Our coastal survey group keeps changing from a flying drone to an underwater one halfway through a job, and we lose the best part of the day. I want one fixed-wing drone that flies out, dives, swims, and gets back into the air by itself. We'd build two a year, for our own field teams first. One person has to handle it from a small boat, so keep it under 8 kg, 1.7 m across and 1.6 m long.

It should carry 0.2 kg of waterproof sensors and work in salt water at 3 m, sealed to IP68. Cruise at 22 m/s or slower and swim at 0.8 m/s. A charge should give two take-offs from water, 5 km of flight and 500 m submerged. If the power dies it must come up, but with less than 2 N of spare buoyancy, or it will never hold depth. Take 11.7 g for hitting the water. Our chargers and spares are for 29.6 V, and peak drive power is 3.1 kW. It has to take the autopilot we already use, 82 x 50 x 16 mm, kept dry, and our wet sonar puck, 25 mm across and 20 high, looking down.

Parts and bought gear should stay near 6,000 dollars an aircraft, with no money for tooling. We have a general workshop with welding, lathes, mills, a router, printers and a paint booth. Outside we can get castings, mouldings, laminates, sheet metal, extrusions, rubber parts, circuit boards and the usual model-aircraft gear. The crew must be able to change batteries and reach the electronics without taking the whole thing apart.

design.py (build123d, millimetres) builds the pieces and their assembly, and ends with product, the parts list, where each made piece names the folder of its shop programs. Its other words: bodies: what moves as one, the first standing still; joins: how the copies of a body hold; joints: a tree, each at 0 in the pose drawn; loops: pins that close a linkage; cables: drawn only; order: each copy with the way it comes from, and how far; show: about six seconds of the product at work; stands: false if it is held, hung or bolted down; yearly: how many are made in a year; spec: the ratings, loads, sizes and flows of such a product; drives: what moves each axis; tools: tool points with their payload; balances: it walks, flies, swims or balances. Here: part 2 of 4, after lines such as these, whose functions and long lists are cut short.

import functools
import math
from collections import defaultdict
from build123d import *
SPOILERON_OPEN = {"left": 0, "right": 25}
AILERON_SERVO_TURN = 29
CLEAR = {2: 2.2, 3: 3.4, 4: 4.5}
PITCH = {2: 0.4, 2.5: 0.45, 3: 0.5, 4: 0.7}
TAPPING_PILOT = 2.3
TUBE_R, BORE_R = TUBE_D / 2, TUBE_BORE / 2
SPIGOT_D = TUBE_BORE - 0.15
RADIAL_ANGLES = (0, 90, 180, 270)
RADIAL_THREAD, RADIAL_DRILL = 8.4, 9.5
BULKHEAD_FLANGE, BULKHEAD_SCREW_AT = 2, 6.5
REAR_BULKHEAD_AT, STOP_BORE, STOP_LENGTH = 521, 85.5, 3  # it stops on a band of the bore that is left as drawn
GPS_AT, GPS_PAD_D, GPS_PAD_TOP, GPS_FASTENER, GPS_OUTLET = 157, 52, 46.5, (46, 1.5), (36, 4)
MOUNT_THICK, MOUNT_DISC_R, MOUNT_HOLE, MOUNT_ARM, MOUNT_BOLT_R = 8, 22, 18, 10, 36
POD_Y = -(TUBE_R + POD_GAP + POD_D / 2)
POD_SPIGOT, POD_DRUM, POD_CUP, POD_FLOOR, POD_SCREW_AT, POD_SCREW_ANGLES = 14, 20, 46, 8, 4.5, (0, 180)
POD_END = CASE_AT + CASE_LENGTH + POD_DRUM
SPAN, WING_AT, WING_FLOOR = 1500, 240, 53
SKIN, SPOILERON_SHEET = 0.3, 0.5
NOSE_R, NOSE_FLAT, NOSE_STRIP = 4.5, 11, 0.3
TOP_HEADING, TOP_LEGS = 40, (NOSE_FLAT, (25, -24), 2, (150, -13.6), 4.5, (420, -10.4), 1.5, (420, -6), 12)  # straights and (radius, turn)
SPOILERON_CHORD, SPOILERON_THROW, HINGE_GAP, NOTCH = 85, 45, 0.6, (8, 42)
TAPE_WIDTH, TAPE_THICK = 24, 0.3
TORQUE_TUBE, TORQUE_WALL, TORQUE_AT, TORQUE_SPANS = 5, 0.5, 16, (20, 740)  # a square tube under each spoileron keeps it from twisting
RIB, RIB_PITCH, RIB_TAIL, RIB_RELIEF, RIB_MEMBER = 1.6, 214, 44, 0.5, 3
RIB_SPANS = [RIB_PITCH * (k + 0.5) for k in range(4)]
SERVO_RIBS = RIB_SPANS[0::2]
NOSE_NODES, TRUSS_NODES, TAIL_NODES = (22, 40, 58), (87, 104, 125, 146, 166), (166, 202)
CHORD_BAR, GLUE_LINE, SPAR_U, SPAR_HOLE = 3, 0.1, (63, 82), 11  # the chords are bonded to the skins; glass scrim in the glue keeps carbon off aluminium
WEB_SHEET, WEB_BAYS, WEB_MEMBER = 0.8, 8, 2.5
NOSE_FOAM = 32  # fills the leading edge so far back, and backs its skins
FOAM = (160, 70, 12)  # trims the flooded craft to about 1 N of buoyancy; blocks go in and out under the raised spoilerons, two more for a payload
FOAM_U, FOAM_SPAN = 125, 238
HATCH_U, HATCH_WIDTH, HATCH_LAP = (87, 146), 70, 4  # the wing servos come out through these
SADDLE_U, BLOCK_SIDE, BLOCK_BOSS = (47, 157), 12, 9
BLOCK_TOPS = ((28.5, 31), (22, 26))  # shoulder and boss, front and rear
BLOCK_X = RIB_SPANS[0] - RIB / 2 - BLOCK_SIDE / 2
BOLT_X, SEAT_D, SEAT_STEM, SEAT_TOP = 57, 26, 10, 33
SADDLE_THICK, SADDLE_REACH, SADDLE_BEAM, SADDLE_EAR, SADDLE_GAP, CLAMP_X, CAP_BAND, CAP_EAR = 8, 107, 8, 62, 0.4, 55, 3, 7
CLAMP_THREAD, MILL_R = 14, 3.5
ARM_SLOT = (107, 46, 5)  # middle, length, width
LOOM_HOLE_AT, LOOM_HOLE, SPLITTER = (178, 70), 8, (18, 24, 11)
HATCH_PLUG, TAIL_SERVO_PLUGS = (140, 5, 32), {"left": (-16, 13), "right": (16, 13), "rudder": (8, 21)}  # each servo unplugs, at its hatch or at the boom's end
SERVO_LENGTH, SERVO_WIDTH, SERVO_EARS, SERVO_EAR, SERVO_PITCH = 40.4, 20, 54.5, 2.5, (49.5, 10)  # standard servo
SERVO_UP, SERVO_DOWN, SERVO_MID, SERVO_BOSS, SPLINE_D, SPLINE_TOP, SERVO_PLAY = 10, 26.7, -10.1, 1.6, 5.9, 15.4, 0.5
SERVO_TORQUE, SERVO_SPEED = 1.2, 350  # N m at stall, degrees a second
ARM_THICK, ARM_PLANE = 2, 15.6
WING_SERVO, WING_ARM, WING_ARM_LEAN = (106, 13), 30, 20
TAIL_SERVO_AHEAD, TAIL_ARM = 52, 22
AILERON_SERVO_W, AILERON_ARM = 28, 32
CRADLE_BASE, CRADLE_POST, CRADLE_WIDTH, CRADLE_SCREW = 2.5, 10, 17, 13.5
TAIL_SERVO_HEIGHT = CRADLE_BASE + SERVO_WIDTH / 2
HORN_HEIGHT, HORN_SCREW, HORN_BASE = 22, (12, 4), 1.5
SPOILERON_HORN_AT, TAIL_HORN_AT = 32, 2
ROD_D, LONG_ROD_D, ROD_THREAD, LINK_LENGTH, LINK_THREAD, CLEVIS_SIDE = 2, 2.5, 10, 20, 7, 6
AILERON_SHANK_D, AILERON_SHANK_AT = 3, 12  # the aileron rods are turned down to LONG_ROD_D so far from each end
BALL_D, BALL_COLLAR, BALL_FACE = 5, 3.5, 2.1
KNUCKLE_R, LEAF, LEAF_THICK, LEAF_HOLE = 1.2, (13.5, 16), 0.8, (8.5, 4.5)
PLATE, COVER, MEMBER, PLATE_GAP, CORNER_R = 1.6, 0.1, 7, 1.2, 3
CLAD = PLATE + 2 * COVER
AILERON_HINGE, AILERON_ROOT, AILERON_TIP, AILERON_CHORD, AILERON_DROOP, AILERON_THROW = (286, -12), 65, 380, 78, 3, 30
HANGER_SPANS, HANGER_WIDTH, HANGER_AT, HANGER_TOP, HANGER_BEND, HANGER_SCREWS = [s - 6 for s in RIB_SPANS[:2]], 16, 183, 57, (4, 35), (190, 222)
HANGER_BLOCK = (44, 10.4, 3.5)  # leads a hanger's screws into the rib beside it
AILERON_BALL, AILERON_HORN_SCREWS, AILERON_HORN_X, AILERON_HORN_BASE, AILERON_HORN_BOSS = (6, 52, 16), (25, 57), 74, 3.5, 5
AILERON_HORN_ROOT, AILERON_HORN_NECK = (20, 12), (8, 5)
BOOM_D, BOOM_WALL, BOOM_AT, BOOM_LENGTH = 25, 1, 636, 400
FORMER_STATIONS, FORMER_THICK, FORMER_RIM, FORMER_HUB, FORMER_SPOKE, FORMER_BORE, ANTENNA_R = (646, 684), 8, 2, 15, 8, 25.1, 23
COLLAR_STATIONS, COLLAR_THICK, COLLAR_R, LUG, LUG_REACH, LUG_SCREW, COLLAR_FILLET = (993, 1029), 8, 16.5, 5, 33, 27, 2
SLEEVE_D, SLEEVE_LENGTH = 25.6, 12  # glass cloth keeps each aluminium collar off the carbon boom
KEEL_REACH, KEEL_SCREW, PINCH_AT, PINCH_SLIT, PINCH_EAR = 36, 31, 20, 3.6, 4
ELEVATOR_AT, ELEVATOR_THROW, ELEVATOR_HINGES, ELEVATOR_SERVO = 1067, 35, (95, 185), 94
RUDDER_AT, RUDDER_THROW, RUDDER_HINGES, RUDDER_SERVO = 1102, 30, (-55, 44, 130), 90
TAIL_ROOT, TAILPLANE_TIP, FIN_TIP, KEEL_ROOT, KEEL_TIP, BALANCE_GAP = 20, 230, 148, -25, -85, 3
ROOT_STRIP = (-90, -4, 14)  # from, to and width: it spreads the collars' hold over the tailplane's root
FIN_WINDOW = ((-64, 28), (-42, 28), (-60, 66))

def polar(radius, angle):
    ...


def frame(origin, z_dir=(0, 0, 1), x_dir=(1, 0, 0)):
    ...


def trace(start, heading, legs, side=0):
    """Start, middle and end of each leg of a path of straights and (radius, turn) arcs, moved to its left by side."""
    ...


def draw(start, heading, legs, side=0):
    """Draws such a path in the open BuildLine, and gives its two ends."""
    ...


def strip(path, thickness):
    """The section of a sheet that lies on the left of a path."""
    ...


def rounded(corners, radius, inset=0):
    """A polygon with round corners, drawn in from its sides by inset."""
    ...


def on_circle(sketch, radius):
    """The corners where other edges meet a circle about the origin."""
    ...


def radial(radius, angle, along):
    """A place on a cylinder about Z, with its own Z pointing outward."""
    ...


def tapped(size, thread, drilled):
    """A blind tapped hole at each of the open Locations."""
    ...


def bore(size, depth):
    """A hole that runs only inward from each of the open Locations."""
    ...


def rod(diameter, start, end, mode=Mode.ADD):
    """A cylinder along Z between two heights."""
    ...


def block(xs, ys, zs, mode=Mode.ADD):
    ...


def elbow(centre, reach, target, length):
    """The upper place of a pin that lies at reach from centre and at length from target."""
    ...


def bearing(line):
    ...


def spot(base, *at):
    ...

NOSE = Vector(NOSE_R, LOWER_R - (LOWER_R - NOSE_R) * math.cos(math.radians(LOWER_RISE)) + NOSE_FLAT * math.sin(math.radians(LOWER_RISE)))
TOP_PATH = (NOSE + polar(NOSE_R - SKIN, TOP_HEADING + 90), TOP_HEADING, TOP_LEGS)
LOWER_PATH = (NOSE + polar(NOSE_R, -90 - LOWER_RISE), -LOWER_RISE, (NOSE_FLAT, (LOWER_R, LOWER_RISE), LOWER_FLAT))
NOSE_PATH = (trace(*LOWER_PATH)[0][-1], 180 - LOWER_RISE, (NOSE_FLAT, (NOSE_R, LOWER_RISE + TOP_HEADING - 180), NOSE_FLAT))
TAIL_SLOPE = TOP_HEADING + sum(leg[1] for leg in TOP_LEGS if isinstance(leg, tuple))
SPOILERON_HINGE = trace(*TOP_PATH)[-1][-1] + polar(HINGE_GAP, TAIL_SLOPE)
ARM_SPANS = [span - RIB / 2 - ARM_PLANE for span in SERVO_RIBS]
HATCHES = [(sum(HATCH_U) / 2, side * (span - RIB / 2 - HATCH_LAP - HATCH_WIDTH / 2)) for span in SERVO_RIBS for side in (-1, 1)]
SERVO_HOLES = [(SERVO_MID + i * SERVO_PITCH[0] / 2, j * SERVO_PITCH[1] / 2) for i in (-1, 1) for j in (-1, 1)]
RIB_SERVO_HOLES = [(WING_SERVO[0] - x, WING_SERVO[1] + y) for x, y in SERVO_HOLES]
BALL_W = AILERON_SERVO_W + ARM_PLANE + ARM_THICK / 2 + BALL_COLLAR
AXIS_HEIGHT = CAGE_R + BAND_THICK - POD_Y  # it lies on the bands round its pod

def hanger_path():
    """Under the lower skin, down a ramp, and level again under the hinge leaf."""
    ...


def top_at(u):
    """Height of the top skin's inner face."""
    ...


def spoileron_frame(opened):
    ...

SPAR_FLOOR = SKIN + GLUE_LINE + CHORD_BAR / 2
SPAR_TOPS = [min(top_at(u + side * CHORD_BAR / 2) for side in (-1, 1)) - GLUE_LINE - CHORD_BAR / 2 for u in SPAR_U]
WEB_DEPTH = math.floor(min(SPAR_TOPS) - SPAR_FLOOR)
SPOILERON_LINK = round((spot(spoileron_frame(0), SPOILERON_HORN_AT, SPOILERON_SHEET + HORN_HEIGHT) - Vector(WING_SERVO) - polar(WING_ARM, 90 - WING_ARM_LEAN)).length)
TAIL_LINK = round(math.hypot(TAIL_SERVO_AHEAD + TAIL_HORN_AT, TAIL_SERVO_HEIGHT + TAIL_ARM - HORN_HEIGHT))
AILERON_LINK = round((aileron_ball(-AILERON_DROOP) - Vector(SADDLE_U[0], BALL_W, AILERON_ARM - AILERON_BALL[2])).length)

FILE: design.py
# ================================================================ wing
def top_skin_openings():
    """As (u, span to the left)."""
    with BuildSketch() as openings:
        with Locations(*[(ARM_SLOT[0], side * span) for span in ARM_SPANS for side in (-1, 1)]):
            SlotOverall(*ARM_SLOT[1:])
        with Locations(*[(u, side * BLOCK_X) for u in SADDLE_U for side in (-1, 1)]):
            Circle(BLOCK_BOSS / 2 + 0.3)
        with Locations(*[(SADDLE_U[0], side * BOLT_X) for side in (-1, 1)]):
            Circle(SEAT_STEM / 2 + 0.3)
        with Locations((SADDLE_U[0], SERVO_MID)):
            RectangleRounded(SERVO_WIDTH + 2, SERVO_EARS + 4, 1)
        with Locations(*[(SPOILERON_HINGE.X - 23, side * (span - 10)) for span in RIB_SPANS for side in (-1, 1)]):
            Circle(1.5)  # air vents
    return openings.sketch


def lower_skin_openings():
    with BuildSketch() as openings:
        with Locations(*[(u, side * x) for u, x in (*[(u, BLOCK_X) for u in SADDLE_U], (SADDLE_U[0], BOLT_X)) for side in (-1, 1)]):
            Circle(CLEAR[4] / 2)
        with Locations(*[(u, side * span) for u in HANGER_SCREWS for span in HANGER_SPANS for side in (-1, 1)]):
            Circle(CLEAR[2] / 2)
        with Locations(LOOM_HOLE_AT):
            Circle(LOOM_HOLE / 2)
        with Locations(*HATCHES):
            RectangleRounded(HATCH_U[1] - HATCH_U[0], HATCH_WIDTH, CORNER_R)
    return openings.sketch


def hanger_openings():
    with BuildSketch() as openings:
        with Locations(*[(u, 0) for u in HANGER_SCREWS], *[(AILERON_HINGE[0] - LEAF_HOLE[0], side * LEAF_HOLE[1]) for side in (-1, 1)]):
            Circle(CLEAR[2] / 2)
    return openings.sketch


def formed(path, thickness, width, openings=None):
    """A sheet formed to a path in XY, centred along Z and pierced along Y."""
    with BuildPart() as sheet:
        extrude(strip(path, thickness), amount=width / 2, both=True)
        if openings:
            extrude(Plane.XZ * openings, amount=50, both=True, mode=Mode.SUBTRACT)
    return sheet.part


def make_top_skin():
    return formed(TOP_PATH, SKIN, SPAN, top_skin_openings())


def make_lower_skin():
    return formed(LOWER_PATH, SKIN, SPAN, lower_skin_openings())


def make_servo_hatch():
    with BuildPart() as hatch:
        with BuildSketch():
            RectangleRounded(HATCH_U[1] - HATCH_U[0] + 2 * HATCH_LAP, HATCH_WIDTH + 2 * HATCH_LAP, CORNER_R + HATCH_LAP)
        extrude(amount=SKIN)
    return hatch.part


def make_nose_strip():
    return formed(NOSE_PATH, NOSE_STRIP, SPAN / 2)


def make_aileron_hanger():
    return formed(hanger_path(), PLATE, HANGER_WIDTH, hanger_openings())


def make_hanger_block():
    with BuildPart() as pad:
        Box(*HANGER_BLOCK, align=(Align.CENTER, Align.CENTER, Align.MIN))
        with GridLocations(HANGER_SCREWS[1] - HANGER_SCREWS[0], 0, 2, 1):
            Hole(CLEAR[2] / 2)
    return pad.part


def make_hinge_tape(opened):
    bend = 2 * math.tan(math.radians(opened / 2))
    legs = (TAPE_WIDTH / 2 - bend, (2, opened), TAPE_WIDTH / 2 - bend) if opened else (TAPE_WIDTH,)
    return formed((SPOILERON_HINGE - polar(TAPE_WIDTH / 2, TAIL_SLOPE), TAIL_SLOPE, legs), -TAPE_THICK, SPAN / 2 - NOTCH[0] - 6)


def make_spoileron():
    with BuildPart() as spoileron:
        with BuildSketch():
            add(rounded([(HINGE_GAP, NOTCH[0]), (SPOILERON_CHORD, NOTCH[1]), (SPOILERON_CHORD, SPAN / 2), (HINGE_GAP, SPAN / 2)], CORNER_R))
            with Locations(*[(SPOILERON_HORN_AT + HORN_SCREW[0], span + side * HORN_SCREW[1]) for span in ARM_SPANS for side in (-1, 1)]):
                Circle(CLEAR[2] / 2, mode=Mode.SUBTRACT)
        extrude(amount=SPOILERON_SHEET / 2, both=True)
    return spoileron.part


TORQUE_LENGTH = TORQUE_SPANS[1] - TORQUE_SPANS[0]


def make_torque_tube():
    with BuildPart() as tube:
        with BuildSketch():
            RectangleRounded(TORQUE_TUBE, TORQUE_TUBE, TORQUE_WALL)
            Rectangle(TORQUE_TUBE - 2 * TORQUE_WALL, TORQUE_TUBE - 2 * TORQUE_WALL, mode=Mode.SUBTRACT)
        extrude(amount=TORQUE_LENGTH / 2, both=True)
    return tube.part


def wing_section():
    """What lies inside the skins, relieved under the hinge tape."""
    with BuildSketch() as section:
        with BuildLine():
            top_nose, step = draw(*TOP_PATH[:2], TOP_LEGS[:-1])
            lower_nose, floor = draw(*LOWER_PATH[:2], LOWER_PATH[2][:-1], SKIN)
            ThreePointArc(lower_nose, NOSE - Vector(NOSE_R - SKIN, 0), top_nose)
            tail = spot(spoileron_frame(0), RIB_TAIL, -RIB_RELIEF)
            Polyline(step, step + polar(RIB_RELIEF, TAIL_SLOPE - 90), tail, (tail.X, SKIN), floor)
        make_face()
    return section.sketch


def nose_foam_outline():
    with BuildSketch() as nose:
        add(wing_section())
        Rectangle(2 * NOSE_FOAM, SPAN, mode=Mode.INTERSECT)
    return nose.sketch


NOSE_FOAM_LENGTH = RIB_PITCH - RIB - 0.4


def make_nose_foam():
    with BuildPart() as foam:
        extrude(nose_foam_outline(), amount=NOSE_FOAM_LENGTH / 2, both=True)
    return foam.part


def rib_outline(servo):
    """The section with its truss windows, and open notches for the spar's chords and the spoileron's tube."""
    low = lambda u: (u, SKIN + RIB_MEMBER / 2)
    high = lambda u: (u, top_at(u) - RIB_MEMBER / 2 - RIB_RELIEF * (u > TAIL_NODES[0]))
    bays = [[(NOSE.X, NOSE.Y), low(NOSE_NODES[0] + 8), high(NOSE_NODES[0])], [low(TAIL_NODES[0]), low(TAIL_NODES[1]), high(TAIL_NODES[1]), high(TAIL_NODES[0])]]
    if not servo:
        for nodes, first in ((NOSE_NODES, 0), (TRUSS_NODES, 0)):
            zigzag = [(high, low)[(k + first) % 2](u) for k, u in enumerate(nodes)]
            bays += [zigzag[k:k + 3] for k in range(len(nodes) - 2)]
            bays.append([*zigzag[-2:], low(nodes[-1])])
        bays[0][1] = low(NOSE_NODES[1])
        bays.append([low(TRUSS_NODES[0]), low(TRUSS_NODES[1]), high(TRUSS_NODES[0])])
    half = CHORD_BAR / 2 + GLUE_LINE
    notch = [(-half, -half), (half, -half), (half, half - 0.3), (half + 0.8, half + 0.8), (-half - 0.8, half + 0.8), (-half, half - 0.3)]
    with BuildSketch() as rib:
        add(wing_section())
        for bay in bays:
            add(rounded(bay, 1, RIB_MEMBER / 2), mode=Mode.SUBTRACT)
        with Locations(*[Pos(u, w) for u, w in zip(SPAR_U, SPAR_TOPS)], *[Pos(u, SPAR_FLOOR) * Rot(0, 0, 180) for u in SPAR_U]):
            Polygon(*notch, align=None, mode=Mode.SUBTRACT)
        with Locations(spoileron_frame(0) * Pos(TORQUE_AT + 0.5, 0)):
            RectangleRounded(TORQUE_TUBE + 3, 2 * TORQUE_TUBE + 1.2, 1, mode=Mode.SUBTRACT)
        with Locations((sum(SPAR_U) / 2, SPAR_FLOOR + WEB_DEPTH / 2)):
            Circle(SPAR_HOLE / 2, mode=Mode.SUBTRACT)
        if servo:
            with Locations((WING_SERVO[0] - SERVO_MID, WING_SERVO[1])):
                Rectangle(SERVO_LENGTH + SERVO_PLAY, SERVO_WIDTH + SERVO_PLAY, mode=Mode.SUBTRACT)
            with Locations(*RIB_SERVO_HOLES):
                Circle(CLEAR[3] / 2, mode=Mode.SUBTRACT)
    return rib.sketch


def make_plain_rib():
    with BuildPart() as rib:
        extrude(rib_outline(False), amount=RIB / 2, both=True)
    return rib.part


def make_servo_rib():
    with BuildPart() as rib:
        extrude(rib_outline(True), amount=RIB / 2, both=True)
    return rib.part


def make_spar_chord():
    with BuildPart() as chord:
        Box(CHORD_BAR, CHORD_BAR, SPAN - 0.4)
    return chord.part


def make_spar_web():
    length, depth = RIB_PITCH - RIB - 0.2, WEB_DEPTH
    step = (length - WEB_MEMBER) / WEB_BAYS
    zigzag = [(step * (k - WEB_BAYS / 2), depth / 2 * (-1) ** k) for k in range(WEB_BAYS + 1)]
    ends = [[a, b, (a[0], b[1])] for a, b in (zigzag[:2], zigzag[:-3:-1])]
    with BuildPart() as web:
        with BuildSketch():
            Rectangle(length, depth + CHORD_BAR)
            for bay in [zigzag[k:k + 3] for k in range(WEB_BAYS - 1)] + ends:
                add(rounded(bay, 1, WEB_MEMBER / 2), mode=Mode.SUBTRACT)
        extrude(amount=WEB_SHEET / 2, both=True)
    return web.part


def make_trim_foam():  # the same rigid polystyrene as the nose foam
    with BuildPart() as foam:
        Box(*FOAM, align=(Align.CENTER, Align.CENTER, Align.MIN))
    return foam.part


def wing_block(shoulder, boss):
    with BuildPart() as post:
        block((-BLOCK_SIDE / 2, BLOCK_SIDE / 2), (-BLOCK_SIDE / 2, BLOCK_SIDE / 2), (SKIN, shoulder))
        rod(BLOCK_BOSS, shoulder, boss)
        chamfer(post.edges().group_by(Axis.Z)[-1], 0.4)
        Hole(CLEAR[4] / 2)
    return post.part


def make_front_wing_block():
    return wing_block(*BLOCK_TOPS[0])


def make_rear_wing_block():
    return wing_block(*BLOCK_TOPS[1])


def make_bolt_seat():
    """A white flange that lies on the curve of the top skin, on a stem that stands on the lower one."""
    with BuildPart() as seat:
        rod(SEAT_D, SEAT_TOP - 7, SEAT_TOP)
        chamfer(seat.edges().group_by(Axis.Z)[-1], 1.2)
        with BuildSketch(Plane.XZ), Locations((-SADDLE_U[0], 0)):
            add(strip((trace(*TOP_PATH, SKIN)[0][0], TOP_HEADING, [(leg[0] + SKIN, leg[1]) if isinstance(leg, tuple) else leg for leg in TOP_LEGS]), -8))
        extrude(amount=SEAT_D, both=True, mode=Mode.SUBTRACT)
        rod(SEAT_STEM, SKIN, SEAT_TOP)
        with Locations((0, 0, SEAT_TOP)):
            CounterBoreHole(CLEAR[4] / 2, 4.2, SEAT_TOP - BLOCK_TOPS[0][1])
    return seat.part


def wing_saddle_outline():
    under = WING_FLOOR - SADDLE_BEAM
    half = [(SADDLE_EAR, SADDLE_GAP), (SADDLE_EAR, 12), (SADDLE_REACH - 17, under), (SADDLE_REACH, under), (SADDLE_REACH, WING_FLOOR)]
    with BuildSketch() as saddle:
        Polygon(*half, *[(-x, y) for x, y in half[::-1]], align=None)
        fillet([v for v in saddle.vertices() if abs(abs(v.X) - half[2][0]) < 0.01], MILL_R)
        Circle(TUBE_R, mode=Mode.SUBTRACT)
        for side in (-1, 1):
            add(rounded([(side * 27, under), (side * 84, under), (side * CLAMP_X, 9)], MILL_R), mode=Mode.SUBTRACT)
    return saddle.sketch


def make_wing_saddle():
    with BuildPart() as saddle:
        extrude(wing_saddle_outline(), amount=SADDLE_THICK / 2, both=True)
        with Locations(*[frame((side * x, WING_FLOOR, 0), (0, 1, 0)) for x in (BOLT_X, BLOCK_X) for side in (-1, 1)]):
            bore(4, SADDLE_BEAM + 1)
        with Locations(*[frame((side * CLAMP_X, SADDLE_GAP, 0), (0, -1, 0)) for side in (-1, 1)]):
            bore(4, CLAMP_THREAD)
            bore(4 - PITCH[4], CLAMP_THREAD + 2)
    return saddle.part


def saddle_cap_outline():
    with BuildSketch() as cap:
        Circle(TUBE_R + CAP_BAND)
        Rectangle(2 * SADDLE_EAR, 2 * (SADDLE_GAP + CAP_EAR))
        split(bisect_by=Plane.XZ.offset(SADDLE_GAP), keep=Keep.TOP)
        fillet(on_circle(cap, TUBE_R + CAP_BAND), MILL_R)
        Circle(TUBE_R, mode=Mode.SUBTRACT)
    return cap.sketch


def make_saddle_cap():
    with BuildPart() as cap:
        extrude(saddle_cap_outline(), amount=SADDLE_THICK / 2, both=True)
        with Locations(*[frame((side * CLAMP_X, 0, 0), (0, 1, 0)) for side in (-1, 1)]):
            Hole(CLEAR[4] / 2)
    return cap.part


# ================================================================ servos, hinges and linkages
def make_servo_case():
    with BuildPart() as case:
        with BuildSketch(Plane.XY.offset(-SERVO_DOWN)), Locations((SERVO_MID, 0)):
            RectangleRounded(SERVO_LENGTH, SERVO_WIDTH, 1.5)
        extrude(amount=SERVO_DOWN + SERVO_UP)
        for seam in (SERVO_UP - 5, 7 - SERVO_DOWN):
            with BuildSketch(Plane.XY.offset(seam)), Locations((SERVO_MID, 0)):
                Rectangle(SERVO_LENGTH + 1, SERVO_WIDTH + 1)
                RectangleRounded(SERVO_LENGTH - 0.6, SERVO_WIDTH - 0.6, 1.2, mode=Mode.SUBTRACT)
            extrude(amount=0.4, mode=Mode.SUBTRACT)
        with BuildSketch():
            with Locations((SERVO_MID, 0)):
                RectangleRounded(SERVO_EARS, SERVO_WIDTH, 1.6)
            with Locations(*SERVO_HOLES):
                Circle(CLEAR[3] / 2, mode=Mode.SUBTRACT)
        extrude(amount=SERVO_EAR)
        rod(13, SERVO_UP, SERVO_UP + SERVO_BOSS)
        with Locations((-8, 0, 0)):
            rod(10, SERVO_UP, SERVO_UP + SERVO_BOSS)
        rod(SPLINE_D + 0.1, SERVO_UP - 6, SPLINE_TOP, Mode.SUBTRACT)
    return case.part


def make_servo_output():
    with BuildPart() as output:  # 25-tooth spline
        rod(SPLINE_D, SERVO_UP - 6, SPLINE_TOP)
        with Locations((0, 0, SPLINE_TOP - 1.5)), PolarLocations(SPLINE_D / 2, 25):
            Box(0.6, 0.3, 3, mode=Mode.SUBTRACT)
    return output.part


def make_servo_arm(reach, count=1):
    """The arm with its retaining screw."""
    top = ARM_PLANE + ARM_THICK / 2
    with BuildPart() as arm:
        with BuildSketch(Plane.XY.offset(top)), PolarLocations(0, count):
            Polygon((0, -4.5), (reach, -2.8), (reach, 2.8), (0, 4.5), align=None)
            with Locations((reach, 0)):
                Circle(2.8)
                Circle(1.05, mode=Mode.SUBTRACT)
        extrude(amount=-ARM_THICK)
        rod(9, SERVO_UP + SERVO_BOSS + 0.5, top)
        rod(SPLINE_D, 0, SPLINE_TOP, Mode.SUBTRACT)
        rod(5.4, top, top + 1.5)
    return arm.part


def make_servo_cradle():
    """Two posts for the ears, on a base that lies on the plate."""
    inner, outer = (SERVO_LENGTH + SERVO_PLAY) / 2, SERVO_EARS / 2 + 1.5
    with BuildPart() as cradle:
        block((-outer, outer), (-TAIL_SERVO_HEIGHT, -SERVO_WIDTH / 2 - 0.2), (-CRADLE_WIDTH, 0))
        for side in (-1, 1):
            block((side * inner, side * outer), (-TAIL_SERVO_HEIGHT, SERVO_WIDTH / 2), (-CRADLE_POST, 0))
        fillet(cradle.edges().filter_by(Axis.Z).group_by(Axis.Y)[-1], 1.5)
        with Locations(*[(x - SERVO_MID, y, 0) for x, y in SERVO_HOLES]):
            Hole(TAPPING_PILOT / 2)
        with Locations(*[frame((side * SERVO_PITCH[0] / 2, 0, -CRADLE_SCREW), (0, 1, 0)) for side in (-1, 1)]):
            Hole(CLEAR[3] / 2)
    return cradle.part


def make_servo_frame():  # holds the aileron servo upright on the lower skin
    inner, outer, floor = (SERVO_LENGTH + SERVO_PLAY) / 2, SERVO_EARS / 2 + 1.5, SKIN - AILERON_SERVO_W
    with BuildPart() as holder:
        block((-outer, outer), (-SERVO_WIDTH / 2, SERVO_WIDTH / 2), (floor, 0))
        block((-outer, outer), (-SERVO_WIDTH / 2 - 2.5, SERVO_WIDTH / 2 + 2.5), (floor, floor + 12))
        Box(2 * inner, SERVO_WIDTH + SERVO_PLAY, -2 * floor, mode=Mode.SUBTRACT)
        with Locations(*[(x - SERVO_MID, y, 0) for x, y in SERVO_HOLES]):
            Hole(TAPPING_PILOT / 2, 10)
        block((0, outer), (-4, 4), (floor, floor + 10), Mode.SUBTRACT)  # the plug passes here
        block((0, outer), (-2.2, 2.2), (floor, 0), Mode.SUBTRACT)  # and the lead slides down here
    return holder.part


def make_control_horn():
    with BuildPart() as horn:
        block((2, 24), (0, HORN_BASE), (-6.5, 6.5))
        with BuildSketch():
            Polygon((2, 0), (24, 0), (24, 3), (2.4, HORN_HEIGHT + 2.4), (-3.3, HORN_HEIGHT - 0.8), align=None)
            with Locations((0, HORN_HEIGHT)):
                Circle(3.5)
                Circle(1.05, mode=Mode.SUBTRACT)
        extrude(amount=1, both=True)
        with Locations(*[frame((HORN_SCREW[0], 0, side * HORN_SCREW[1]), (0, 1, 0)) for side in (-1, 1)]):
            Hole(CLEAR[2] / 2)
    return horn.part


def make_left_aileron_horn():
    """Leans in over the tube, so that its rod passes the notch between the spoilerons; its root stands aft of their sweep."""
    aft, high, across = AILERON_BALL
    floor, face = AILERON_HORN_BASE - KNUCKLE_R, across + BALL_COLLAR
    with BuildPart() as horn:
        for x, y, z, sides in ((sum(AILERON_HORN_SCREWS) / 2, floor, AILERON_HORN_X - 0.5, AILERON_HORN_ROOT), (aft + 1.5, high - 2.8, face + AILERON_HORN_BOSS / 2, AILERON_HORN_NECK)):
            with BuildSketch(Plane((x, y, z), x_dir=(1, 0, 0), z_dir=(0, 1, 0))):
                RectangleRounded(*sides, 1)
        loft()
        block((AILERON_HORN_SCREWS[0] - 4, AILERON_HORN_SCREWS[1] + 4), (-KNUCKLE_R, floor), (AILERON_HORN_X - 7, AILERON_HORN_X + 7))
        with Locations((aft, high, 0)):
            rod(8, face, face + AILERON_HORN_BOSS)
            Hole(CLEAR[2] / 2)
        with Locations(*[frame((x, floor, AILERON_HORN_X), (0, 1, 0)) for x in AILERON_HORN_SCREWS]):
            bore(CLEAR[2], AILERON_HORN_BASE)
    return horn.part


def make_right_aileron_horn():
    with BuildPart() as horn:
        add(make_left_aileron_horn())
        mirror(about=Plane.XY, mode=Mode.REPLACE)
    return horn.part


def make_clevis():
    half = CLEVIS_SIDE / 2
    with BuildPart() as clevis:
        with BuildSketch():
            with Locations((5, 0)):
                SlotCenterToCenter(10, CLEVIS_SIDE)
        extrude(amount=half, both=True)
        with Locations(Rot(0, 90, 0)):
            rod(5, 10, LINK_LENGTH)
            rod(ROD_D, LINK_LENGTH - LINK_THREAD - 1, LINK_LENGTH, Mode.SUBTRACT)
        Box(20, CLEVIS_SIDE, 2.4, mode=Mode.SUBTRACT)
        Hole(1)
    return clevis.part


def make_link_socket():
    with BuildPart() as socket:
        Cylinder(4, 2.8)
        with Locations(Rot(0, 90, 0)):
            rod(2.6, 3, 6)
            rod(5, 6, LINK_LENGTH)
            rod(LONG_ROD_D, LINK_LENGTH - LINK_THREAD - 1, LINK_LENGTH, Mode.SUBTRACT)
        Sphere(BALL_D / 2 + 0.04, mode=Mode.SUBTRACT)
    return socket.part


def make_link_ball():
    with BuildPart() as ball:
        Sphere(BALL_D / 2)
        rod(3.2, -BALL_COLLAR, BALL_FACE)
        rod(BALL_D, BALL_FACE, BALL_D, Mode.SUBTRACT)
        Hole(1.03)
    return ball.part


def rod_length(link):
    return link - 2 * (LINK_LENGTH - LINK_THREAD)


def make_pushrod(link, size=ROD_D):
    with BuildPart() as wire:
        rod(size, 0, rod_length(link))
    return wire.part


def make_spoileron_rod():
    return make_pushrod(SPOILERON_LINK)


def make_tail_rod():
    return make_pushrod(TAIL_LINK)


def make_aileron_rod():
    with BuildPart() as wire:
        add(make_pushrod(AILERON_LINK, LONG_ROD_D))
        rod(AILERON_SHANK_D, AILERON_SHANK_AT, rod_length(AILERON_LINK) - AILERON_SHANK_AT)
    return wire.part


def hinge_leaf(way, knuckles):
    """A leaf that runs from the pin on Z along way * X, and lies against the plate on its +Y side."""
    length, width = LEAF
    with BuildPart() as leaf:
        block((way * (KNUCKLE_R + 0.4), way * length), (KNUCKLE_R - LEAF_THICK, KNUCKLE_R), (-width / 2, width / 2))
        for ends in knuckles:
            rod(2 * KNUCKLE_R, *ends)
            block((0, way * 2 * KNUCKLE_R), (KNUCKLE_R - LEAF_THICK, KNUCKLE_R), ends)
        with Locations(*[frame((way * LEAF_HOLE[0], 0, side * LEAF_HOLE[1]), (0, 1, 0)) for side in (-1, 1)]):
            Hole(CLEAR[2] / 2)
    return leaf.part


def make_fixed_leaf():
    with BuildPart() as leaf:
        add(hinge_leaf(-1, ((-LEAF[1] / 2, -3.1), (3.1, LEAF[1] / 2))))
        Cylinder(0.5, LEAF[1])
    return leaf.part


def make_moving_leaf():
    with BuildPart() as leaf:
        add(hinge_leaf(1, ((-3, 3),)))
        Hole(0.55)
    return leaf.part


# ================================================================ ailerons and tail plates
def leaf_holes(way, spans):
    return [(2, way * LEAF_HOLE[0], span + side * LEAF_HOLE[1]) for span in spans for side in (-1, 1)]


def horn_holes(servo):
    return [(2, TAIL_HORN_AT + HORN_SCREW[0], servo - ARM_PLANE + side * HORN_SCREW[1]) for side in (-1, 1)]


def cradle_holes(servo):
    return [(3, -TAIL_SERVO_AHEAD - SERVO_MID + side * SERVO_PITCH[0] / 2, servo + CRADLE_SCREW) for side in (-1, 1)]


def collar_holes(hinge, span):
    return [(3, station - hinge, span) for station in COLLAR_STATIONS]


def truss(front, rear):
    """Triangular bays between two rows of nodes."""
    nodes = [p for pair in zip(front, rear) for p in pair]
    return [nodes[k:k + 3] for k in range(len(nodes) - 2)]


def row(start, end, count):
    return [(start[0] + (end[0] - start[0]) * k / (count - 1), start[1] + (end[1] - start[1]) * k / (count - 1)) for k in range(count)]

PLATES = {  # outline, bays on the middle lines of their members, and screw holes as (size, aft, span)
    "Aileron": ([(PLATE_GAP, AILERON_ROOT), (AILERON_CHORD, AILERON_ROOT), (AILERON_CHORD, AILERON_TIP), (PLATE_GAP, AILERON_TIP)],
                truss(row((12, 83), (12, 377), 5), row((76, 83), (76, 377), 5)),
                [*leaf_holes(1, HANGER_SPANS), *[(2, aft, AILERON_HORN_X) for aft in AILERON_HORN_SCREWS]]),
    "Tailplane": ([(-95, TAIL_ROOT), (-PLATE_GAP, TAIL_ROOT), (-PLATE_GAP, TAILPLANE_TIP), (-53, TAILPLANE_TIP)],
                  [[(-89, 36), (-60, 36), (-36, 94), (-78, 94)], *truss([(-72, 116), (-61, 172), (-50, 227)], [(-12, 116), (-12, 172), (-12, 227)])],
                  [*leaf_holes(-1, ELEVATOR_HINGES), *cradle_holes(ELEVATOR_SERVO), *collar_holes(ELEVATOR_AT, LUG_SCREW)]),
    "Elevator": ([(PLATE_GAP, 16), (35, 16), (124, 92), (97, 280), (-38, 280), (-50, TAILPLANE_TIP + BALANCE_GAP), (PLATE_GAP, TAILPLANE_TIP + BALANCE_GAP)],
                 [[(24, 22), (116, 92), (24, 92)], *truss([(12, 92), (12, 165), (12, 237)], [(121, 92), (110, 165), (100, 237)]),
                  [(12, 237), (100, 237), (94, 277), (12, 277)], [(-45, 237), (12, 237), (12, 277), (-35, 277)]],
                 [*leaf_holes(1, ELEVATOR_HINGES), *horn_holes(ELEVATOR_SERVO)]),
    "Fin": ([(-125, TAIL_ROOT), (-PLATE_GAP, TAIL_ROOT), (-PLATE_GAP, FIN_TIP), (-48, FIN_TIP)],
            [[(-36, 24), (-12, 24), (-12, 88), (-34, 88)], [(-62, 112), (-12, 112), (-12, 145), (-45, 145)]],
            [*leaf_holes(-1, RUDDER_HINGES[1:]), *cradle_holes(RUDDER_SERVO), *collar_holes(RUDDER_AT, LUG_SCREW)]),
    "Lower fin": ([(-124, KEEL_ROOT), (-72, KEEL_TIP), (-PLATE_GAP, KEEL_TIP), (-PLATE_GAP, KEEL_ROOT)],
                  [[(-110, -36), (-70, -82), (-50, -36)], [(-50, -36), (-70, -82), (-12, -82), (-12, -36)]],
                  [*leaf_holes(-1, RUDDER_HINGES[:1]), *collar_holes(RUDDER_AT, -KEEL_SCREW)]),
    "Rudder": ([(PLATE_GAP, KEEL_TIP), (165, KEEL_TIP), (172, -66), (94, 205), (-15, 205), (-46, FIN_TIP + BALANCE_GAP), (PLATE_GAP, FIN_TIP + BALANCE_GAP)],
               [*truss([(12, -82), (12, -10), (12, 62)], [(166, -82), (153, -10), (132, 62)]), *truss([(24, 62), (24, 155)], [(132, 62), (105, 155)]),
                [(-39, 155), (105, 155), (91, 202), (-12, 202)]],
               [*leaf_holes(1, RUDDER_HINGES), *horn_holes(RUDDER_SERVO)]),
}


@functools.cache
def plate_outline(name):
    corners, _, holes = PLATES[name]
    with BuildSketch() as outline:
        add(rounded(corners, CORNER_R))
        for size, aft, span in holes:
            with Locations((aft, span)):
                Circle(CLEAR[size] / 2, mode=Mode.SUBTRACT)
        if name == "Fin":
            add(rounded(FIN_WINDOW, CORNER_R), mode=Mode.SUBTRACT)
    return outline.sketch


def skeleton(name):
    with BuildPart() as plate:
        with BuildSketch():
            add(plate_outline(name))
            for bay in PLATES[name][1]:
                add(rounded(bay, CORNER_R, MEMBER / 2), mode=Mode.SUBTRACT)
        extrude(amount=PLATE / 2, both=True)
    return plate.part


def covering(name):
    with BuildPart() as cover:
        extrude(plate_outline(name), amount=COVER / 2, both=True)
    return cover.part


def make_aileron_frame():
    return skeleton("Aileron")


def make_aileron_cover():
    return covering("Aileron")


def make_tailplane_frame():
    return skeleton("Tailplane")


def make_tailplane_cover():
    return covering("Tailplane")


def make_root_strip():
    front, rear, width = ROOT_STRIP
    with BuildPart() as doubler:
        with BuildSketch():
            with Locations(((front + rear) / 2, 0)):
                RectangleRounded(rear - front, width, CORNER_R)
            with Locations(*[(station - ELEVATOR_AT, 0) for station in COLLAR_STATIONS]):
                Circle(CLEAR[3] / 2, mode=Mode.SUBTRACT)
        extrude(amount=PLATE)
    return doubler.part


def make_elevator_frame():
    return skeleton("Elevator")


def make_elevator_cover():
    return covering("Elevator")


def make_fin_frame():
    return skeleton("Fin")


def make_fin_cover():
    return covering("Fin")


def make_lower_fin_frame():
    return skeleton("Lower fin")


def make_lower_fin_cover():
    return covering("Lower fin")


def make_rudder_frame():
    return skeleton("Rudder")


def make_rudder_cover():
    return covering("Rudder")


# ================================================================ boom
def make_boom():
    with BuildPart() as boom:
        rod(BOOM_D, 0, BOOM_LENGTH)
        Hole(BOOM_D / 2 - BOOM_WALL)
    return boom.part


def boom_former_outline():
    with BuildSketch() as drains:
        Circle(SPIGOT_D / 2 - FORMER_RIM)
        Circle(FORMER_HUB, mode=Mode.SUBTRACT)
        with PolarLocations(0, 2, angular_range=180):
            Rectangle(SPIGOT_D, FORMER_SPOKE, mode=Mode.SUBTRACT)
        fillet(drains.vertices(), MILL_R)
    with BuildSketch() as former:
        Circle(SPIGOT_D / 2)
        Circle(FORMER_BORE / 2, mode=Mode.SUBTRACT)
        add(drains.sketch, mode=Mode.SUBTRACT)
    return former.sketch


ANTENNA_ANGLES = (90, 180)


def make_boom_former():
    with BuildPart() as former:
        extrude(boom_former_outline(), amount=FORMER_THICK / 2, both=True)
        with Locations(*[radial(SPIGOT_D / 2, angle, 0) for angle in RADIAL_ANGLES]):
            tapped(4, RADIAL_THREAD, RADIAL_DRILL)
        with Locations(*[polar(ANTENNA_R, angle) for angle in ANTENNA_ANGLES]):
            Hole(1.5)
    return former.part


def make_collar_sleeve():
    """Glass cloth that is wrapped round the boom in epoxy, and sanded to size."""
    with BuildPart() as sleeve:
        rod(SLEEVE_D, -SLEEVE_LENGTH / 2, SLEEVE_LENGTH / 2)
        Hole(BOOM_D / 2)
    return sleeve.part


def tail_collar_outline():
    """A slit ring with a lug behind each of the four fixed plates."""
    near, far = -CLAD / 2, -CLAD / 2 - LUG
    with BuildSketch() as collar:
        Circle(COLLAR_R)
        for (x0, x1), (y0, y1) in (((-LUG_REACH, LUG_REACH), (far, near)), ((far, near), (-KEEL_REACH, LUG_REACH)),
                                   ((far, near + PINCH_SLIT + PINCH_EAR), (-PINCH_AT - PINCH_EAR, 0))):
            Polygon((x0, y0), (x1, y0), (x1, y1), (x0, y1), align=None)
        fillet(on_circle(collar, COLLAR_R), COLLAR_FILLET)
        Circle(SLEEVE_D / 2, mode=Mode.SUBTRACT)
        with Locations((near, 0)):
            Rectangle(PINCH_SLIT, KEEL_REACH, align=(Align.MIN, Align.MAX), mode=Mode.SUBTRACT)
    return collar.sketch


COLLAR_TAPS = [  # place on the plate's side of each lug, and the way out of it
    *[((side * LUG_SCREW, -CLAD / 2, 0), (0, 1, 0)) for side in (-1, 1)],
    ((-CLAD / 2, LUG_SCREW, 0), (1, 0, 0)), ((-CLAD / 2, -KEEL_SCREW, 0), (1, 0, 0)), ((-CLAD / 2, -PINCH_AT, 0), (1, 0, 0)),
]
PINCH_FACE = PINCH_SLIT + PINCH_EAR - CLAD / 2


def make_tail_collar():
    with BuildPart() as collar:
        extrude(tail_collar_outline(), amount=COLLAR_THICK / 2, both=True)
        with Locations(*[frame(at, out, (0, 0, 1)) for at, out in COLLAR_TAPS]):
            bore(3, LUG)
        with Locations(frame((PINCH_FACE, -PINCH_AT, 0), (1, 0, 0), (0, 0, 1))):
            bore(CLEAR[3], PINCH_EAR)
    return collar.part


# ================================================================ screws and nuts
# Every metal thread without a lock nut is set with removable threadlocker
SCREWS = {  # standard, thread, length, head diameter, head height
    "Pan screw M2x4": ("ISO7045", 2, 4, 4, 1.6), "Pan screw M2x5": ("ISO7045", 2, 5, 4, 1.6), "Pan screw M2x6": ("ISO7045", 2, 6, 4, 1.6), "Pan screw M2x8": ("ISO7045", 2, 8, 4, 1.6),
    "Pan screw M2x10": ("ISO7045", 2, 10, 4, 1.6), "Pan screw M2x14": ("ISO7045", 2, 14, 4, 1.6),
    "Button screw M3x8": ("ISO7380", 3, 8, 5.7, 1.65), "Button screw M3x10": ("ISO7380", 3, 10, 5.7, 1.65), "Button screw M3x16": ("ISO7380", 3, 16, 5.7, 1.65),
    "Button screw M4x8": ("ISO7380", 4, 8, 7.6, 2.2), "Button screw M4x35": ("ISO7380", 4, 35, 7.6, 2.2), "Button screw M4x40": ("ISO7380", 4, 40, 7.6, 2.2),
    "Cap screw M3x14": ("ISO4762", 3, 14, 5.5, 3), "Cap screw M3x18": ("ISO4762", 3, 18, 5.5, 3), "Cap screw M4x10": ("ISO4762", 4, 10, 7, 4), "Cap screw M4x16": ("ISO4762", 4, 16, 7, 4),
    "Tapping screw": ("TAPPING", 2.9, 9.5, 5.5, 2.4),
}
NUTS = {  # standard, thread, across flats, height
    "Nut M2": ("ISO4032", 2, 4, 1.6), "Nut M3": ("ISO4032", 3, 5.5, 2.4), "Lock nut M3": ("ISO10511", 3, 5.5, 4), "Propeller nut": ("ISO10511", 8, 13, 9.2),
}


@functools.cache
def make_screw(name):
    standard, size, length, head, height = SCREWS[name]
    with BuildPart() as screw:
        rod(head, 0, height)
        chamfer(screw.edges().group_by(Axis.Z)[-1], height * (0.1 if standard == "ISO4762" else 0.55))
        rod(size, -length, 0)
        with BuildSketch(Plane.XY.offset(height)):
            RegularPolygon(0.35 * size, 6)
        extrude(amount=-0.6 * height, mode=Mode.SUBTRACT)
    return screw.part


def make_nut(name):
    _, size, flats, height = NUTS[name]
    with BuildPart() as nut:
        with BuildSketch():
            RegularPolygon(flats / 2, 6, major_radius=False)
            Circle(size / 2, mode=Mode.SUBTRACT)
        extrude(amount=height)
    return nut.part


# ================================================================ where each copy goes, and in which order
HULL = frame((0, 0, AXIS_HEIGHT), (0, -1, 0))  # X right, Y up, Z the station
SECTION = frame((0, 0, 0), (-1, 0, 0), (0, 0, 1))  # in the hull: X aft, Y up, Z to the left
WING = HULL * Pos(0, WING_FLOOR, WING_AT) * SECTION
TAIL = HULL * Pos(0, 0, ELEVATOR_AT) * SECTION
FIN = HULL * frame((0, 0, RUDDER_AT), (0, 1, 0), (0, 0, 1))  # X aft, Y right, Z up
MOTOR = HULL * frame((0, 0, -BULKHEAD_FLANGE - MOUNT_THICK), (0, 0, -1))
REAR = HULL * frame((0, 0, REAR_BULKHEAD_AT), (0, 0, -1), (-1, 0, 0))
POD = HULL * Pos(0, POD_Y, 0)
GPS_TOP = GPS_PAD_TOP + GPS_FASTENER[1]
UPRIGHT, HANGING, OVER = Rot(-90, 0, 0), Rot(90, 0, 0), Rot(180, 0, 0)  # turn Z to +Y, -Y and -Z
TURNED = Rot(0, 180, 0)  # Z to -Z, with Y still up
AILERON_PLUG = Vector(SADDLE_U[0], AILERON_SERVO_W - SERVO_DOWN + 4, 21)
BALANCE_PLUGS = [Vector(side * 9.5, 10, POD_END - POD_DRUM - 4) for side in (-1, 1)]
FORWARD, AFT, UP, DOWN = [0, 1, 0], [0, -1, 0], [0, 0, 1], [0, 0, -1]
SIDES = {"left": 1, "right": -1}

PLACES, BODIES = defaultdict(list), defaultdict(list, airframe=[])
JOINS, JOINTS, LOOPS, DRIVES, GROUPS = [], [], [], [], []


def point(base, *at):
    return [round(v, 4) for v in spot(base, *at or (0, 0, 0))]


def way(base, *along):
    return [round(v, 6) for v in spot(base, *along or (0, 0, 1)) - base.position]


def copy(piece, place, body="airframe"):
    PLACES[piece].append(place)
    BODIES[body].append(name := f"{piece}-{len(PLACES[piece])}")
    return name


def join(how, piece, *others):
    JOINS.extend([piece, other, how] for other in others)


def hinge(name, on, base, limits=None, **more):
    """A joint about the Z of base, which moves the body of its own name."""
    JOINTS.append({"name": name, "type": "hinge", "on": on, "moves": name, "at": point(base), "axis": way(base), **({"range": limits} if limits else {}), **more})


class Steps(list):
    """The steps of one sub-assembly."""

    def put(self, copies, come_from=None, travel=30, **more):
        self.append({"put": [copies] if isinstance(copies, str) else list(copies), **({"from": come_from, "travel": travel} if come_from else {}), **more})
        return copies

    def screw(self, screw, places, body="airframe", nut=None, grip=0):
        """Screws with their heads at places, each with a nut behind grip."""
        for place in places:
            self.put(copy(screw, place, body), way(place), SCREWS[screw][2] + 2)
            if nut:
                self.put(copy(nut, place * Pos(0, 0, -grip) * OVER, body), way(place, 0, 0, -1), SCREWS[screw][2] - grip + 0.5)

    def done(self, name):
        GROUPS.append({"group": name, "steps": list(self)})
        return "@" + name


def fit_servo(steps, place, screw, arm, toward, name, limits=None):
    """A servo with its arm turned toward an angle in its own XY; gives its case and its output."""
    turned = place * Rot(0, 0, toward)
    unit = steps.put([copy("Servo case", place), copy("Servo output", turned, name)], way(place), 32)
    steps.screw(screw, [place * Pos(x, y, SERVO_EAR) for x, y in SERVO_HOLES])
    steps.put(copy(arm, turned, name), way(place), 8)
    hinge(name, "airframe", place, limits)
    return unit


def lying_servo(steps, base, centre, ears, side, screw, arm, tip, name, limits=None):
    """A servo on its side in a section, with its output inboard and its arm reaching to tip."""
    place = base * frame((*centre, side * ears), (0, 0, -side), (-1, 0, 0))
    lean = tip - Vector(centre)
    return fit_servo(steps, place, screw, arm, bearing(Vector(-lean.X, side * lean.Y)), name, limits)


def pushrod(name, piece, end_piece, ends, normal, extra=None):
    """A rod with a fitting screwed on each end; gives the group and the fittings' places."""
    steps, line = Steps(), (ends[1] - ends[0]).normalized()
    steps.put(copy(piece, frame(ends[0] + line * (LINK_LENGTH - LINK_THREAD), line, line.cross(normal[0])), name))
    places = []
    for k, (end, along) in enumerate(zip(ends, (line, -line))):
        places.append(frame(end, normal[k] - along * normal[k].dot(along), along))
        steps.put([copy(end_piece, places[k], name), *(extra[k:k + 1] if extra else [])], [round(v, 6) for v in -along], LINK_THREAD + 2)
    return steps.done(name), places


def fit_clevis_rod(steps, base, piece, tip, pin, span, name, surface):
    inboard = Vector(way(base, 0, 0, -math.copysign(1, span)))
    group, places = pushrod(name + " rod", piece, "Clevis", [spot(base, p.X, p.Y, span) for p in (tip, pin)], (inboard, inboard))
    steps.put(group, way(base, 0, 1, 0), 20)
    steps.screw("Pan screw M2x8", [place * Pos(0, 0, CLEVIS_SIDE / 2) for place in places], name + " rod", "Nut M2", CLEVIS_SIDE)  # locked against the threaded cheek
    hinge(name + " rod", name + " servo", base * Pos(tip.X, tip.Y, span))
    LOOPS.append({"between": [name + " rod", surface], "at": point(base, pin.X, pin.Y, span), "axis": way(base)})


def fit_horn(steps, place, body, screw, plate):
    steps.put(copy("Control horn", place, body), way(place, 0, 1, 0), 10)
    steps.screw(screw, [place * Pos(HORN_SCREW[0], HORN_BASE, side * HORN_SCREW[1]) * UPRIGHT for side in (-1, 1)], body, "Nut M2", HORN_BASE + plate)


def clad_plate(kind, middle, side, body, name):
    """A skeleton with a cover bonded on each face, in the XZ plane of middle."""
    steps, place = Steps(), middle * Rot(side * 90, 0, 0)
    plate = steps.put(copy(kind + " frame", place, body))
    for face in (-1, 1):
        join("glue", plate, steps.put(copy(kind + " cover", place * Pos(0, 0, face * (PLATE + COVER) / 2), body), way(place, 0, 0, face), 10))
    return steps.done(name)


def fit_hinges(steps, fixed, moving, spans, body, fixed_plate=CLAD):
    """Pinned hinges whose leaves lie against plates on the +Y side of fixed and of moving."""
    for span in spans:
        leaves = [copy("Fixed leaf", fixed * Pos(0, 0, span)), copy("Moving leaf", moving * Pos(0, 0, span), body)]
        steps.put(leaves, way(fixed, 0, -1, 0), 8)
        for base, aft, owner, plate in ((fixed, -1, "airframe", fixed_plate), (moving, 1, body, CLAD)):
            places = [base * Pos(aft * LEAF_HOLE[0], KNUCKLE_R - LEAF_THICK, span + side * LEAF_HOLE[1]) * HANGING for side in (-1, 1)]
            steps.screw("Pan screw M2x5", places, owner, "Nut M2", LEAF_THICK + plate)


def spoileron_pins(opened):
    """The pins of a spoileron's pushrod: on the servo arm, and on the horn."""
    pin = spot(spoileron_frame(opened), SPOILERON_HORN_AT, SPOILERON_SHEET + HORN_HEIGHT)
    return elbow(WING_SERVO, WING_ARM, pin, SPOILERON_LINK), pin


def drive(joint, servo, ratio):
    DRIVES.append({"joint": joint, "by": servo, "rated": round(SERVO_TORQUE * ratio / 2, 2), "peak": round(SERVO_TORQUE * ratio, 2), "speed": round(SERVO_SPEED / ratio)})


def build_wing():
    wing, tips = Steps(), {}
    lower = wing.put(copy("Lower skin", WING))
    ribs, chords = [], {u: [wing.put(copy("Spar chord", WING * Pos(u, SPAR_FLOOR, 0)), UP, 10)] for u in SPAR_U}
    for hand, side in SIDES.items():
        tips[hand] = spoileron_pins(SPOILERON_OPEN[hand])
        arm_at = [bearing(spoileron_pins(opened)[0] - Vector(WING_SERVO)) for opened in (SPOILERON_OPEN[hand], 0, SPOILERON_THROW)]
        swing = sorted(round(side * (arm_at[0] - end), 1) for end in arm_at[1:])
        for span in RIB_SPANS:
            place = WING * Pos(0, 0, side * span)
            if span not in SERVO_RIBS:
                ribs.append(wing.put(copy("Plain rib", place), UP, 40))
                continue
            steps, name = Steps(), f"{hand} {('inner', 'outer')[SERVO_RIBS.index(span)]} spoileron"
            ribs.append(steps.put(copy("Servo rib", place)))
            nuts = [copy("Nut M3", place * frame((u, w, side * RIB / 2), (0, 0, side), (0, 1, 0))) for u, w in RIB_SERVO_HOLES]
            join("glue", ribs[-1], *steps.put(nuts, way(place, 0, 0, side), 5))
            inner = span == SERVO_RIBS[0]  # both servos drive the spoileron from one channel; the outer one is listed as its own drive
            unit = lying_servo(steps, WING, WING_SERVO, span - RIB / 2, side, "Button screw M3x8", "Long servo arm", tips[hand][0], name + " servo", None if inner else swing)
            wing.put(steps.done(name + " rib"), UP, 50)
            drive(hand + " spoileron" if inner else name + " servo", unit, (arm_at[2] - arm_at[1]) / SPOILERON_THROW if inner else 1)
    join("glue", lower, *ribs)
    bays = [RIB_PITCH * k for k in range(-3, 4)]
    for u, w, inward in zip(SPAR_U, SPAR_TOPS, (1, -1)):
        chords[u].append(wing.put(copy("Spar chord", WING * Pos(u, w, 0)), UP, 10))
        webs = [copy("Spar web", WING * Pos(u + inward * ((CHORD_BAR + WEB_SHEET) / 2 + GLUE_LINE), SPAR_FLOOR + WEB_DEPTH / 2, span) * Rot(0, 90, 0)) for span in bays]
        for chord in chords[u]:
            join("glue", chord, *ribs, *webs)
        join("glue", lower, chords[u][0])
        wing.put(webs, UP, 40)
    nose_foam = wing.put([copy("Nose foam", WING * Pos(0, 0, span)) for span in bays], UP, 40)
    join("glue", lower, *nose_foam)
    join("glue", lower, *wing.put([copy("Trim foam", WING * Pos(FOAM_U, SKIN, side * FOAM_SPAN) * UPRIGHT * Rot(0, 0, 90)) for side in (-1, 1)], UP, 40))  # on hook-and-loop tape
    for piece, u in zip(("Front wing block", "Rear wing block"), SADDLE_U):
        for side, rib in zip(SIDES.values(), ribs[::len(RIB_SPANS)]):
            join("glue", wing.put(copy(piece, WING * Pos(u, 0, side * BLOCK_X) * UPRIGHT), UP, 40), lower, rib)

    upright = WING * frame((SADDLE_U[0], AILERON_SERVO_W, 0), (0, 1, 0), (0, 0, 1))
    join("glue", wing.put(copy("Servo frame", upright * Pos(SERVO_MID, 0, 0)), UP, 40), lower)
    join("glue", wing.put(copy("Loom splitter", WING * Pos(LOOM_HOLE_AT[0], SKIN, LOOM_HOLE_AT[1]) * UPRIGHT), UP, 30), lower)
    plugs = [WING * frame((*HATCH_PLUG[:2], side * (span - HATCH_PLUG[2])), (0, 0, -side)) for span in SERVO_RIBS for side in SIDES.values()]
    wing.put([copy("Servo plug", place) for place in (*plugs, WING * Pos(AILERON_PLUG))], UP, 40)
    for side, inner in zip(SIDES.values(), (0, len(RIB_SPANS))):
        for span, rib in zip(HANGER_SPANS, ribs[inner:]):
            join("glue", wing.put(copy("Hanger block", WING * Pos(sum(HANGER_SCREWS) / 2, SKIN, side * span) * UPRIGHT), UP, 20), lower, rib)
            join("glue", wing.put(copy("Aileron hanger", WING * Pos(0, 0, side * span)), DOWN, 10), lower)
            wing.screw("Pan screw M2x8", [WING * Pos(u, -PLATE, side * span) * HANGING for u in HANGER_SCREWS], nut="Nut M2", grip=PLATE + SKIN + HANGER_BLOCK[2])

    tapes = {hand: wing.put(copy(f"{hand.title()} hinge tape", WING * Pos(0, 0, side * (SPAN / 2 + NOTCH[0] + 6) / 2)), UP, 20) for hand, side in SIDES.items()}
    top = wing.put(copy("Top skin", WING), UP, 30)
    join("glue", top, *ribs, *tapes.values(), *nose_foam, *[upper for _, upper in chords.values()])
    for side in SIDES.values():
        join("glue", wing.put(copy("Nose strip", WING * Pos(0, 0, side * SPAN / 4)), FORWARD, 20), top, lower)
        join("glue", wing.put(copy("Bolt seat", WING * Pos(SADDLE_U[0], 0, side * BOLT_X) * UPRIGHT), UP, 40), top)
    join("glue", lower, *wing.put([copy("Servo hatch", WING * Pos(u, 0, span) * HANGING) for u, span in HATCHES], DOWN, 10))  # on tape that peels off
    unit = fit_servo(wing, upright, "Tapping screw", "Double servo arm", AILERON_SERVO_TURN, "aileron servo")
    drive("left aileron", unit, AILERON_BALL[1] / AILERON_ARM)  # the arm's other end drives the right aileron the opposite way

    for hand, side in SIDES.items():
        name = hand + " aileron"
        tip = spot(WING.inverse() * upright * Rot(0, 0, AILERON_SERVO_TURN), side * AILERON_ARM, 0, BALL_W - AILERON_SERVO_W)
        ball = elbow(AILERON_HINGE, math.hypot(*AILERON_BALL[:2]), (tip.X, tip.Y), math.sqrt(AILERON_LINK**2 - (tip.Z - side * AILERON_BALL[2]) ** 2))
        angle = bearing(ball - Vector(AILERON_HINGE)) - bearing(Vector(AILERON_BALL[:2]))
        fixed = WING * Pos(*AILERON_HINGE)
        moving, steps = fixed * Rot(0, 0, angle), Steps()
        steps.put(clad_plate("Aileron", moving * Pos(0, -KNUCKLE_R - CLAD / 2), side, name, name + " plate"))
        steps.put(copy(f"{hand.title()} aileron horn", moving, name), way(moving, 0, 1, 0), 10)
        steps.screw("Pan screw M2x8", [moving * Pos(aft, AILERON_HORN_BASE - KNUCKLE_R, side * AILERON_HORN_X) * UPRIGHT for aft in AILERON_HORN_SCREWS], name, "Nut M2", AILERON_HORN_BASE + CLAD)
        wing.put(steps.done(name), AFT, 30)
        fit_hinges(wing, fixed * OVER, moving * OVER, [-side * span for span in HANGER_SPANS], name, PLATE)
        hinge(name, "airframe", fixed, [round(limit - AILERON_DROOP - angle) for limit in (-AILERON_THROW, AILERON_THROW)])

        front = WING * Pos(tip) * UPRIGHT
        rear = moving * frame((*AILERON_BALL[:2], side * AILERON_BALL[2]), (0, 0, -side))
        balls = [copy("Link ball", front, "aileron servo"), copy("Link ball", rear, name)]
        group, _ = pushrod(name + " rod", "Aileron rod", "Link socket", [front.position, rear.position], [Vector(way(p)) for p in (front, rear)], balls)
        wing.put(group, UP, 20)
        wing.screw("Pan screw M2x10", [front * Pos(0, 0, BALL_FACE)], "aileron servo", "Nut M2", BALL_FACE + BALL_COLLAR + ARM_THICK)
        wing.screw("Pan screw M2x14", [rear * Pos(0, 0, -BALL_COLLAR - AILERON_HORN_BOSS) * OVER], name, "Nut M2", BALL_FACE + BALL_COLLAR + AILERON_HORN_BOSS)
        JOINTS.append({"name": name + " rod", "type": "ball", "on": "aileron servo", "moves": name + " rod", "at": point(front), "axis": way(front)})
        LOOPS.append({"between": [name + " rod", name], "type": "ball", "at": point(rear)})

    for hand, side in SIDES.items():
        name, opened, steps = hand + " spoileron", SPOILERON_OPEN[hand], Steps()
        surface = WING * spoileron_frame(opened)
        sheet = steps.put(copy("Spoileron", surface * Pos(0, SPOILERON_SHEET / 2) * Rot(side * 90, 0, 0), name))
        join("glue", sheet, tapes[hand], steps.put(copy("Torque tube", surface * Pos(TORQUE_AT, -TORQUE_TUBE / 2, side * sum(TORQUE_SPANS) / 2), name), way(surface, 0, -1, 0), 10))
        for span in ARM_SPANS:
            fit_horn(steps, surface * Pos(SPOILERON_HORN_AT, SPOILERON_SHEET, side * span), name, "Pan screw M2x4", SPOILERON_SHEET)
        wing.put(steps.done(name), way(surface, 0, 1, 0), 12)
        hinge(name, "airframe", surface * Pos(0, 0, side * SPAN / 4), [-opened, SPOILERON_THROW - opened], flexes=tapes[hand])
        for which, span in zip(("inner", "outer"), ARM_SPANS):
            fit_clevis_rod(wing, WING, "Spoileron rod", *tips[hand], side * span, f"{hand} {which} spoileron", name)
    return wing.done("wing")


def build_tail_surface(name, base, side, fixed_plates, kind, hinges, ears, angle, throw):
    """Fixed plates, the surface hinged behind them, and the servo that moves it."""
    steps, axis = Steps(), Pos(0, -CLAD / 2 - KNUCKLE_R)
    steps.put([clad_plate(plate, base, side, "airframe", f"{name} {plate.lower()}") for plate in fixed_plates[:1]])
    if kind == "Elevator":
        cover = f"Tailplane cover-{len(PLACES['Tailplane cover']) - (side > 0)}"
        join("glue", cover, steps.put(copy("Root strip", base * Pos(0, CLAD / 2, side * LUG_SCREW) * UPRIGHT), UP, 10))
    for plate in fixed_plates[1:]:
        steps.put(clad_plate(plate, base, side, "airframe", f"{name} {plate.lower()}"), FORWARD, 10)
    turned = axis * Rot(0, 0, angle) * axis.inverse()
    steps.put(clad_plate(kind, base * turned, side, name, name + " plate"), way(base * turned, 1, 0, 0), 70)
    fit_hinges(steps, base * axis, base * axis * Rot(0, 0, angle), [side * span for span in hinges], name)
    hinge(name, "airframe", base * axis * Pos(0, 0, side * hinges[-1]), [-throw - angle, throw - angle])
    span = side * (ears - ARM_PLANE)
    fit_horn(steps, base * turned * Pos(TAIL_HORN_AT, CLAD / 2, span), name, "Pan screw M2x6", CLAD)

    centre, pin = (-TAIL_SERVO_AHEAD, CLAD / 2 + TAIL_SERVO_HEIGHT), spot(turned, TAIL_HORN_AT, CLAD / 2 + HORN_HEIGHT)
    tip, unit_steps = elbow(centre, TAIL_ARM, pin, TAIL_LINK), Steps()
    cradle = base * frame((centre[0] - SERVO_MID, centre[1], side * ears), (0, 0, -side), (-side, 0, 0))
    unit_steps.put(copy("Servo cradle", cradle))
    unit = lying_servo(unit_steps, base, centre, ears, side, "Tapping screw", "Short servo arm", tip, name + " servo")
    steps.put(unit_steps.done(name + " servo"), way(base, 0, 1, 0), 20)
    steps.screw("Button screw M3x10", [base * Pos(aft, CLAD / 2 + CRADLE_BASE - 0.2, side * at) * UPRIGHT for _, aft, at in cradle_holes(ears)], nut="Lock nut M3", grip=CLAD + CRADLE_BASE - 0.2)
    fit_clevis_rod(steps, base, "Tail rod", tip, pin, span, name, name)
    drive(name, unit, (HORN_HEIGHT + CLAD + KNUCKLE_R) / TAIL_ARM)
    return steps.done(name)
